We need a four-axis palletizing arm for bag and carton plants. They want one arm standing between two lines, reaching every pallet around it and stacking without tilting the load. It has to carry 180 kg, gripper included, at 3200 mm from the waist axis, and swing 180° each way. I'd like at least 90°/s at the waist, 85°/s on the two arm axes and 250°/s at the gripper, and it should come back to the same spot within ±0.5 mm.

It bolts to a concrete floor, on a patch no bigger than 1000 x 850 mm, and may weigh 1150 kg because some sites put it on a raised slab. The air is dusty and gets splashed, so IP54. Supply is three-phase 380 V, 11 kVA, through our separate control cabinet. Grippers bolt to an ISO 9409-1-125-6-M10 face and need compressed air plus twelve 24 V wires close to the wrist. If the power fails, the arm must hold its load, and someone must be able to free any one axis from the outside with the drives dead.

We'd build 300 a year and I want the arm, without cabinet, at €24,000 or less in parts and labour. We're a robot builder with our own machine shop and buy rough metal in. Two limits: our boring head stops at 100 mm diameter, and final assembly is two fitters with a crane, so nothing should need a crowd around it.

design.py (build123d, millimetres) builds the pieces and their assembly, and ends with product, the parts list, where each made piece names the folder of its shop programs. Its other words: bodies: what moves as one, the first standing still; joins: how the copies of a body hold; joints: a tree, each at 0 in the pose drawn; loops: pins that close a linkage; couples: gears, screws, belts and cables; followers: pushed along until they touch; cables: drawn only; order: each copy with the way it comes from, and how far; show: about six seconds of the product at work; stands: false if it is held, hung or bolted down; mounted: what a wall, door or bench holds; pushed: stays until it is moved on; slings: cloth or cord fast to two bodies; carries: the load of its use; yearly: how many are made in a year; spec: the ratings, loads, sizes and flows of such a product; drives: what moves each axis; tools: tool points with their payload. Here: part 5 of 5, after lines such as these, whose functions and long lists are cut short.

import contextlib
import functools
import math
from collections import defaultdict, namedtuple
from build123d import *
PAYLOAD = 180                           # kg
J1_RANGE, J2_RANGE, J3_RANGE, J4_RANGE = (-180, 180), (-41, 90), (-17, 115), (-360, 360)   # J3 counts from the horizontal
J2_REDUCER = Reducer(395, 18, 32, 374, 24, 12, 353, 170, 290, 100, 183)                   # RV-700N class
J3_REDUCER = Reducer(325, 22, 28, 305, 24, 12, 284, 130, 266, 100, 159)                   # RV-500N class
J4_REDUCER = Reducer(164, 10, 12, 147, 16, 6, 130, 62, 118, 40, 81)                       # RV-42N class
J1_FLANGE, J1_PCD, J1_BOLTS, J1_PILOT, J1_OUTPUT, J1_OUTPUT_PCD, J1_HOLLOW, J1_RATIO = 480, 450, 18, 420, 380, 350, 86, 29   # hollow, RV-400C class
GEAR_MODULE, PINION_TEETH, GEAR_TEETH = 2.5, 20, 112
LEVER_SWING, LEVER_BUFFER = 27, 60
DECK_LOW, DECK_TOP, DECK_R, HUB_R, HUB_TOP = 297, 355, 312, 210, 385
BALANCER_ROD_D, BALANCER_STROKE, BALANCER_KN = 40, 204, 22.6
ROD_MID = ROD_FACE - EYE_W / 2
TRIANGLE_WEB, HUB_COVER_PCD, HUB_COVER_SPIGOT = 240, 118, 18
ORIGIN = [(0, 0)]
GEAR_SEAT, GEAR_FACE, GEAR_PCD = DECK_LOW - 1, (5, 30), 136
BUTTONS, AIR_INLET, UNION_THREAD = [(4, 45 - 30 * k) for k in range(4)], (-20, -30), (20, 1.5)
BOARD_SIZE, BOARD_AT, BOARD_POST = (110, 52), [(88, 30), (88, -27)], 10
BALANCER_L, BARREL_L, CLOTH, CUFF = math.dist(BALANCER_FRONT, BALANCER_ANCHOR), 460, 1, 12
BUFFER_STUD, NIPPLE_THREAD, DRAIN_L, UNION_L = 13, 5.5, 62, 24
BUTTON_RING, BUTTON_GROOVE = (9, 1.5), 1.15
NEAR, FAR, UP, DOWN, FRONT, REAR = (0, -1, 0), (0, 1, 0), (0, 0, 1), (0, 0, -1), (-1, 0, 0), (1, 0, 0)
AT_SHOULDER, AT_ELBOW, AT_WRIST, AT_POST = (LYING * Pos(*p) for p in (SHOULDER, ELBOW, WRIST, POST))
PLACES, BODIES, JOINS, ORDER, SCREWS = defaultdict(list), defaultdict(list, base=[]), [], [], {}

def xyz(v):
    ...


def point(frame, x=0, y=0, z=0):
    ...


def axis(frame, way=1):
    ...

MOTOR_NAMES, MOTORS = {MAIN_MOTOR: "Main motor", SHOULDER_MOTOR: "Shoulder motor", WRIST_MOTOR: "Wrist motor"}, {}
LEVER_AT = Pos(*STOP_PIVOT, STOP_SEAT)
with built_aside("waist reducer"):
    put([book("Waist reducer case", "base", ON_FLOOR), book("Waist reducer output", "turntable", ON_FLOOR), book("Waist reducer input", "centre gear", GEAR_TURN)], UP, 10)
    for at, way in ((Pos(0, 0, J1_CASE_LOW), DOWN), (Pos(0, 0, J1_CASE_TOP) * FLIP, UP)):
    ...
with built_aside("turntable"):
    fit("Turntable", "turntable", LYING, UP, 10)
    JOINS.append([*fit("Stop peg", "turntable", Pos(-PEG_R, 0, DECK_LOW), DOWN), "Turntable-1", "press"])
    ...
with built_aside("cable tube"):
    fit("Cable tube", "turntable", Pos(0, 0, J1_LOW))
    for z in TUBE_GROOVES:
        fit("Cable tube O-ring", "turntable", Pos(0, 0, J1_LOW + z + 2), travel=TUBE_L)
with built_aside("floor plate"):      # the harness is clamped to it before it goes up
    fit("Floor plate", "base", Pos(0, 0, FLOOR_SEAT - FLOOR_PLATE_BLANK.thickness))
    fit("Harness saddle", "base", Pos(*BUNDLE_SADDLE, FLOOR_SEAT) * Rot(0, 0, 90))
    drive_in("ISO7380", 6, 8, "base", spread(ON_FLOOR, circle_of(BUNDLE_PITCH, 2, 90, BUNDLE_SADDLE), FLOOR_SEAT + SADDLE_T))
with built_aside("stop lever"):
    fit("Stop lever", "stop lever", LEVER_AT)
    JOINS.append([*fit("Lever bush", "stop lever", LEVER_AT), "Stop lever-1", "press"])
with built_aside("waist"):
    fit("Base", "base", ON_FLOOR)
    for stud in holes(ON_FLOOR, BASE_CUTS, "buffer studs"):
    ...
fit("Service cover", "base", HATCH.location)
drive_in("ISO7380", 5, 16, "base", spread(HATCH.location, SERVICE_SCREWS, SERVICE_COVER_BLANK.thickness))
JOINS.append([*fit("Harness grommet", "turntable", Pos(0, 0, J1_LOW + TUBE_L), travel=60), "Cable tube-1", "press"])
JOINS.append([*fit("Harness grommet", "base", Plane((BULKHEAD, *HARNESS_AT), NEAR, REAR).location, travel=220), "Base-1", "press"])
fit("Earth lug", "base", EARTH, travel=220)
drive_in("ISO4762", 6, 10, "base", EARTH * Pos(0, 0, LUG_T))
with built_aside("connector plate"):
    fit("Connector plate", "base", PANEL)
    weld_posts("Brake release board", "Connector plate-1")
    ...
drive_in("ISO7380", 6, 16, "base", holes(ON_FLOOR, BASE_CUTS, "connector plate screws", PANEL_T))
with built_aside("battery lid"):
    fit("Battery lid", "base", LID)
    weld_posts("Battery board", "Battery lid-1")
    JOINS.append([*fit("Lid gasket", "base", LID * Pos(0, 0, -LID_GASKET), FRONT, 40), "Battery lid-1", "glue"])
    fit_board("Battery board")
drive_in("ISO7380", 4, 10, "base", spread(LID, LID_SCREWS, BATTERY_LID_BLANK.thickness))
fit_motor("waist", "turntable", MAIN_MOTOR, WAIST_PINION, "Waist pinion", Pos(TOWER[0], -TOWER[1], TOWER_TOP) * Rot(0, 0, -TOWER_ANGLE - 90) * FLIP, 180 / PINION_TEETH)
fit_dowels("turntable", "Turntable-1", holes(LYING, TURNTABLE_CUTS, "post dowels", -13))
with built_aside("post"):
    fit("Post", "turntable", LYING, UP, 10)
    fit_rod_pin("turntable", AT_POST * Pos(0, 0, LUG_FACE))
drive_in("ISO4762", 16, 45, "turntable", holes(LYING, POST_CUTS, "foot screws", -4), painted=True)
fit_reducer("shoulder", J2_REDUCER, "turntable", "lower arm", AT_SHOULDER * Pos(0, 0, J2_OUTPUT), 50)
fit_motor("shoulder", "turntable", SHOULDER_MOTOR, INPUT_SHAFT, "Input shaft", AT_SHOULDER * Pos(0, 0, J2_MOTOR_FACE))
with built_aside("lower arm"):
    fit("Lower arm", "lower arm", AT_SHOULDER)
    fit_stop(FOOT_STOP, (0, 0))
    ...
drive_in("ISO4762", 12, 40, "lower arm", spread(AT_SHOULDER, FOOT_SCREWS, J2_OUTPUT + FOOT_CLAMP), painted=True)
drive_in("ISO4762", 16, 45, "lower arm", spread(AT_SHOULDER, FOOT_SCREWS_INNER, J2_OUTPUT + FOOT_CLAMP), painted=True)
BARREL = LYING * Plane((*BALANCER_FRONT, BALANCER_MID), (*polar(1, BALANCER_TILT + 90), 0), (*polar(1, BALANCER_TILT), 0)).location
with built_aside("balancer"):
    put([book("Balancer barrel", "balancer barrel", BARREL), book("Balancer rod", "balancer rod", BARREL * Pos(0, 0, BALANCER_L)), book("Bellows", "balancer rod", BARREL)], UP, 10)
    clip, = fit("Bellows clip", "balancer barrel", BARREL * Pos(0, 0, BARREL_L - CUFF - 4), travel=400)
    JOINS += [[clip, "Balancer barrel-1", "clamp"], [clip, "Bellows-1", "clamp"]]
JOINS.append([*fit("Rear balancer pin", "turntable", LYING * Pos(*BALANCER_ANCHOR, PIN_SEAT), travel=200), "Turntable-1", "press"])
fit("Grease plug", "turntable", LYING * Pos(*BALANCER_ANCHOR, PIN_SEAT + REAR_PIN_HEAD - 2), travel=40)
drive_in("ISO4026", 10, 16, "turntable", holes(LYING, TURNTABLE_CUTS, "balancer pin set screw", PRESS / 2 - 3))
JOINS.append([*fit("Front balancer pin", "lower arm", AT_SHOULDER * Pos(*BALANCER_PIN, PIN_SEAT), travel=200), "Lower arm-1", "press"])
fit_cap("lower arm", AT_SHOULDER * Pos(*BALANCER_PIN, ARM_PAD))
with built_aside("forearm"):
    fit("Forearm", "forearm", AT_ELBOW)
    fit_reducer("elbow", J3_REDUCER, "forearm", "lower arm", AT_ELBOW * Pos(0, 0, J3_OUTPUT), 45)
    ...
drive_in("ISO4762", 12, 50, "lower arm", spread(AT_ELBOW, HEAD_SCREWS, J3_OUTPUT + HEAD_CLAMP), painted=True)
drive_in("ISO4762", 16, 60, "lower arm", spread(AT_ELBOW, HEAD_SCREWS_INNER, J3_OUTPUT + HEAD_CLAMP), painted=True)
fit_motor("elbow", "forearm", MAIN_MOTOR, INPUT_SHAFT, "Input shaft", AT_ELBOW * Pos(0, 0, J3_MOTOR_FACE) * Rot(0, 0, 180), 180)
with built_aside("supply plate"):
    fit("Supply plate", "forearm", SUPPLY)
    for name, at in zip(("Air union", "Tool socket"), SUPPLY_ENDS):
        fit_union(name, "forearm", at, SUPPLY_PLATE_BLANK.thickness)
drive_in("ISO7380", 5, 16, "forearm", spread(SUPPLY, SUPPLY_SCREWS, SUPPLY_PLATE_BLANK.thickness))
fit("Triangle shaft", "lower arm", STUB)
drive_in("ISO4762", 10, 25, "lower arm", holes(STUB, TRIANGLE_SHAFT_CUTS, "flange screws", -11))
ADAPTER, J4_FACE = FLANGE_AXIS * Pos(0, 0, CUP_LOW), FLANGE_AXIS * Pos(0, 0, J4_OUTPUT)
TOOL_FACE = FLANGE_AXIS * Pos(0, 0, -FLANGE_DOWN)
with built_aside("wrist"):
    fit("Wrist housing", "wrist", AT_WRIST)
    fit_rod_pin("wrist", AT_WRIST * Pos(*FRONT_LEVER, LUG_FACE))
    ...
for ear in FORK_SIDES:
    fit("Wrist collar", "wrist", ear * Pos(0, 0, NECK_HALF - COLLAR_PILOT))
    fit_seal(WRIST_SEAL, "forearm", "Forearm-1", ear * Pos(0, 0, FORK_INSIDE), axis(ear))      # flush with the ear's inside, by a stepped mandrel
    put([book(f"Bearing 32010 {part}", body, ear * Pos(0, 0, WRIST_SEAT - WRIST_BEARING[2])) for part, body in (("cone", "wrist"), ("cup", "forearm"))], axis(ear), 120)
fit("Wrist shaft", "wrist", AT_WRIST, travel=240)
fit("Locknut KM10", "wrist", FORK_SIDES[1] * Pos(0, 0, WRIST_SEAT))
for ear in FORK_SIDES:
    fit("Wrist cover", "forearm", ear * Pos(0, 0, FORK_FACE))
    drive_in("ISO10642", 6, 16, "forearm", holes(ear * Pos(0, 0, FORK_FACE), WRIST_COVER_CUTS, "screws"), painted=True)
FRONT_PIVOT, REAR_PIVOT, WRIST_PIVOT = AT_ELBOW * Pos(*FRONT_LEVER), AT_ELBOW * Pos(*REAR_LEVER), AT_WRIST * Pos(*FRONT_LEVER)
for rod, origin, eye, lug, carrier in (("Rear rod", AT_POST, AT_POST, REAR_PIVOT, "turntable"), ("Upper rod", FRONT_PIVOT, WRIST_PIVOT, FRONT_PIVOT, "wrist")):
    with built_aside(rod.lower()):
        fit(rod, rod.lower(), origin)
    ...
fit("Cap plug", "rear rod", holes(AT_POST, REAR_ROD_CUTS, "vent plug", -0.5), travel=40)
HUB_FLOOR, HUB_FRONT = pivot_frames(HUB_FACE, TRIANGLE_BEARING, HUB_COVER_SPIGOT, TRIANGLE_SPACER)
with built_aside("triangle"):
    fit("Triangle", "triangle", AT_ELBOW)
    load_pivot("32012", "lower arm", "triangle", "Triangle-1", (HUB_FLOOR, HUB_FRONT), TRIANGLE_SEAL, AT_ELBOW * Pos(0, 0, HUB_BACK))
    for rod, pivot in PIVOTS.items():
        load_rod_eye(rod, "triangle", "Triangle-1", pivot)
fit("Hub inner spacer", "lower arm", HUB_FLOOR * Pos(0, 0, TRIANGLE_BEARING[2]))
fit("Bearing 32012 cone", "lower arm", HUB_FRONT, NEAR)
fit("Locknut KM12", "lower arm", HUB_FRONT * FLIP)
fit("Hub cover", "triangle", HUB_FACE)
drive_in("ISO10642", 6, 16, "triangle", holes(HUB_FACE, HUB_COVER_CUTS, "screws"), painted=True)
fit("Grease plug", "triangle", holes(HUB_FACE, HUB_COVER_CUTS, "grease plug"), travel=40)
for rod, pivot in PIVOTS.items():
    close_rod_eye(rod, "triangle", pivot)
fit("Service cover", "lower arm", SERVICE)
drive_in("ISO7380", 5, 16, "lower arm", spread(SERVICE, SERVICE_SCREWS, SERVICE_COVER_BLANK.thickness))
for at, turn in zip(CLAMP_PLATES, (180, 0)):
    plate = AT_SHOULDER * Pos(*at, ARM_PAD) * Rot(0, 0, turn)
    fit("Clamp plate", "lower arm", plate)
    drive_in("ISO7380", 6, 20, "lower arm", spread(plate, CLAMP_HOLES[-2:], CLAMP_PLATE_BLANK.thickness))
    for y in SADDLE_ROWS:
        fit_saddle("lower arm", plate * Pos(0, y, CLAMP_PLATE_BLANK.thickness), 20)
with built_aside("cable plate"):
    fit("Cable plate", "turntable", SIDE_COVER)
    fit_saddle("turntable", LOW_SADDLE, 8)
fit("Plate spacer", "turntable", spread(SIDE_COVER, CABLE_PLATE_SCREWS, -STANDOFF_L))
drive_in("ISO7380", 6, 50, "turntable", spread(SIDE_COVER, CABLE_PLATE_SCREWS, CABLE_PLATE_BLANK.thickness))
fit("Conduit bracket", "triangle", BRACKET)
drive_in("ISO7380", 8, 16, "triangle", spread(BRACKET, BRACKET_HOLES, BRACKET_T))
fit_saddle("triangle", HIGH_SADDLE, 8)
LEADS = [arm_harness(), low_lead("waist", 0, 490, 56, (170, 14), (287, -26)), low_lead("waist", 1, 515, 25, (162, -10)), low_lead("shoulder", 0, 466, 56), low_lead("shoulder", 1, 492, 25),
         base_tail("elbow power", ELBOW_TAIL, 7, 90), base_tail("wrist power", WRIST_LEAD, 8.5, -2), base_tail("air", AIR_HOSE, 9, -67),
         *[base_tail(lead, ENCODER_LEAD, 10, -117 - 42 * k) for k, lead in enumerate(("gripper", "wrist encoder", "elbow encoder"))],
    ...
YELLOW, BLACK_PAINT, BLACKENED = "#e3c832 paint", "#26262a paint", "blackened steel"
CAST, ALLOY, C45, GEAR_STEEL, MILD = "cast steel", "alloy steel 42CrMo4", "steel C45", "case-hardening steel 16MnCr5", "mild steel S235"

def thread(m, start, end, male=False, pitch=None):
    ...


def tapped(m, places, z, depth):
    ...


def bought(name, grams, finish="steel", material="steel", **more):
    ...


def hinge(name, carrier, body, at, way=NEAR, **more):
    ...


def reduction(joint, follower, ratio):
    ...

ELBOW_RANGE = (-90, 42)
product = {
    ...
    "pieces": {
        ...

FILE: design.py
        **{name: bought(what, grams, "nickel", "brass", threads=[thread(UNION_THREAD[0], (0, 0, 0), (0, 0, length), length < 0, UNION_THREAD[1])])
           for name, what, grams, length in (("Air union", "self-sealing bulkhead quick coupling M20x1.5 with seal, DN 5 to hose 8, 10 bar", 60, -UNION_L),
                                             ("Tool socket", "panel socket M12 with seal, 12 poles, 30 V 1.5 A, body M20x1.5", 45, -UNION_L), ("Panel nut", "lock nut DIN 46319 M20x1.5", 6, 4))},
        "Brake release button": bought("sealed push button, make contact, 60 V DC 2 A", 4, "black plastic", "PA6", threads=[thread(8, (0, 0, 0), (0, 0, 8), True, 0.75)]),
        "Button O-ring": {"bought": "ORING {}x{}".format(*BUTTON_RING)},
        "Button nut": {"bought": "ISO4035 M8x0.75"},
        "Board post": bought("weld stud with inside thread ISO 13918 IT, M3, 5 x 10", 1.3, material=MILD, threads=tapped(3, ORIGIN, BOARD_POST, 6)),
        **{name: {"bought": size, "finish": YELLOW if name.endswith("painted") else "zinc steel" if name.startswith("Button") else BLACKENED} for name, size in SCREWS.items()}},
    "bodies": dict(BODIES),
    "joins": JOINS,
    "joints": [
        hinge("waist", "base", "turntable", Pos(0, 0, DECK_LOW), UP, range=J1_RANGE),
        hinge("shoulder", "turntable", "lower arm", AT_SHOULDER, range=J2_RANGE, after={"elbow": J3_RANGE[0] - J2_RANGE[0]}),
        hinge("elbow", "lower arm", "forearm", AT_ELBOW, range=ELBOW_RANGE, after={"shoulder": J3_RANGE[0] - ELBOW_RANGE[0]}),
        hinge("wrist pivot", "forearm", "wrist", AT_WRIST, range=(-J3_RANGE[1], -J3_RANGE[0])),
        hinge("flange", "wrist", "flange", J4_FACE, UP, range=J4_RANGE),
        hinge("triangle pivot", "lower arm", "triangle", HUB_FLOOR, range=(-J2_RANGE[1], -J2_RANGE[0])),
        hinge("rear rod pivot", "turntable", "rear rod", AT_POST * Pos(0, 0, ROD_MID), range=J2_RANGE),
        hinge("upper rod pivot", "triangle", "upper rod", FRONT_PIVOT * Pos(0, 0, TRIANGLE_WEB), range=J3_RANGE),
        hinge("balancer pivot", "lower arm", "balancer barrel", BARREL),
        {"name": "balancer stroke", "type": "slide", "on": "balancer barrel", "moves": "balancer rod", "at": xyz(point(BARREL, z=250)), "axis": axis(BARREL), "range": [2 - BALANCER_STROKE, 2]},
        hinge("stop lever", "base", "stop lever", LEVER_AT, UP, range=(-LEVER_SWING, LEVER_SWING), holds_by="load"),
        hinge("centre gear", "turntable", "centre gear", Pos(0, 0, GEAR_SEAT), UP),
        hinge("waist rotor", "turntable", "waist rotor", MOTORS["waist"]["flange"], UP),
        hinge("shoulder rotor", "turntable", "shoulder rotor", MOTORS["shoulder"]["flange"]),
        hinge("elbow rotor", "forearm", "elbow rotor", MOTORS["elbow"]["flange"]),
        hinge("flange rotor", "wrist", "flange rotor", MOTORS["flange"]["flange"], UP)],
    "loops": [{"between": pair, "at": xyz(at), "axis": NEAR} for pair, at in (
        (["rear rod", "triangle"], point(REAR_PIVOT, z=TRIANGLE_WEB)), (["upper rod", "wrist"], point(WRIST_PIVOT, z=ROD_MID)), (["balancer rod", "turntable"], point(BARREL, z=BALANCER_L)))],
    "couples": [reduction("waist", "centre gear", J1_RATIO),
                {"follows": "waist rotor", "drive": "centre gear", "ratio": -GEAR_TEETH / PINION_TEETH, "between": ["Waist pinion-1", "Centre gear-1"]},
                reduction("shoulder", "shoulder rotor", J2_REDUCER.ratio), reduction("elbow", "elbow rotor", -J3_REDUCER.ratio), reduction("flange", "flange rotor", J4_REDUCER.ratio)],
    "slings": [["Bellows-1", "balancer barrel", "balancer rod"]],
    "followers": [{"joint": "stop lever", "between": ["Stop lever-1", "Stop peg-1"], "pushed": True}],
    # Rated torques are the motor's times the ratio at 85 %, or the reducer's where that is less. Weight and payload ask 4 kN m of the elbow, and up to 12 kN m of the shoulder,
    # where the balancer leaves the drive 7.3 kN m at most (at 70 degrees and full reach; the motor gives 7.5 without end). The balancer is a plain slide here, without its force
    # It also tilts the shoulder reducer's bearing, by up to 9.3 kN m on the lever by which that bearing is rated. With weight, full load and the waist's 100 degrees/s2,
    # to which the controller holds it at full reach, the bearing takes 14.4 of the 15 kN m that it allows.
    "drives": [{"joint": joint, "by": MOTORS[joint]["by"], "rated": rated, "peak": peak, "speed": speed, "brake": True}
               for joint, rated, peak, speed in (("waist", 3900, 9800, 100), ("shoulder", 7000, 16600, 95), ("elbow", 4700, 11800, 104), ("flange", 390, 1000, 290))],
    "tools": [{"on": "Tool flange-1", "at": xyz(TOOL_FACE.position), "payload_kg": PAYLOAD}],
    "carries": [{"on": ["Tool flange-1"], "newtons": round(9.81 * PAYLOAD)}],

    # The cabinet (3 x 380 V, 11 kVA, 17 A) holds the drives, the 24 V supply and the two-channel stop circuit, which also watches each axis's range. A stop is of category 1: the drives halt and hold the arm
    # until the brakes have closed, and then lose their supply. Dry contacts switch each brake on its DC side, so that it closes in 0.05 s, on a power cut too.
    # Rails at the power socket: four drive outputs, 0 to 380 V (300 V of back EMF at top speed); 21 A rated and 52 A peak for waist and elbow, 26 A and 58 A for the shoulder,
    # on contacts of 70 A; 5 A and 12 A for the wrist, on contacts of 16 A.
    # Rails at the signal socket: 24 V 10 A for the brakes, which draw 3.2 A. On their board each has a fuse of 2 A, behind both its feeds,
    # and the release buttons one of 5 A (they have the rail only while the cabinet's key is turned to them);
    # 5 V 0.3 A from each drive to its encoder; 3.6 V 0.4 mA from the battery board, which keeps the turn counts; 24 V 1.5 A and ten signals for the gripper.
    # Motors: each has its own drive. Waist and shoulder have a lead of 15 mm (4 x 4 mm2 + 2 x 0.75 mm2); the conduit holds the same cores for the elbow,
    # and 4 x 1 mm2 + 2 x 0.5 mm2 for the wrist. The green-yellow core earths a motor and its link.
    # Earth: 6 mm2 from the power socket's earth contact to the base's own screw.
    # Brakes (24 V, 0.9 A; the wrist's 0.5 A): the drive's brake output or the release button, through the brake release board and the thin pair of the motor's lead.
    # Encoders and winding thermistors: the drive's encoder input, by a screened lead of 6 mm (4 pairs), one pair of which comes from the battery board.
    # The conduit's six tails end at the base as in the forearm: elbow and wrist power on the power socket, both encoders and the gripper's cores on the signal socket, the hose on its union.
    # Gripper: twelve cores of 0.25 mm2 and an air hose of 8 mm run in the conduit to the forearm's supply plate. Cores and hose fill 62 % of the sheath.
    # Conduit and leads come made up and tested: their crimped contacts go down the waist to the sockets, and their plugs pass the forearm's holes before the split glands close.
    "cables": [{"d": d, "finish": "black rubber", "through": [[s.body, xyz(s.at), xyz(s.heading)] for s in stations]} for d, stations in LEADS],
    "order": ORDER,
    "show": [{"move": {"waist": 70, "shoulder": 15, "elbow": 15, "flange": -70}, "seconds": 1},
             {"move": {"shoulder": 42, "elbow": 14}, "seconds": 0.7},
             {"move": {"shoulder": 5, "elbow": 5}, "seconds": 0.8},
             {"move": {"waist": -110, "flange": 200}, "seconds": 1.9},
             {"move": {"shoulder": 60, "elbow": -28}, "seconds": 0.9},
             {"move": {"waist": 0, "shoulder": 0, "elbow": 0, "flange": 0}, "seconds": 1.3}],
    "spec": {"grams": 1150000, "volts": 380, "watts": 11000, "ip": 54, "mates": [["Tool flange-1", "PCD 125"]]},
    "stands": False, "mounted": ["Base-1"]}
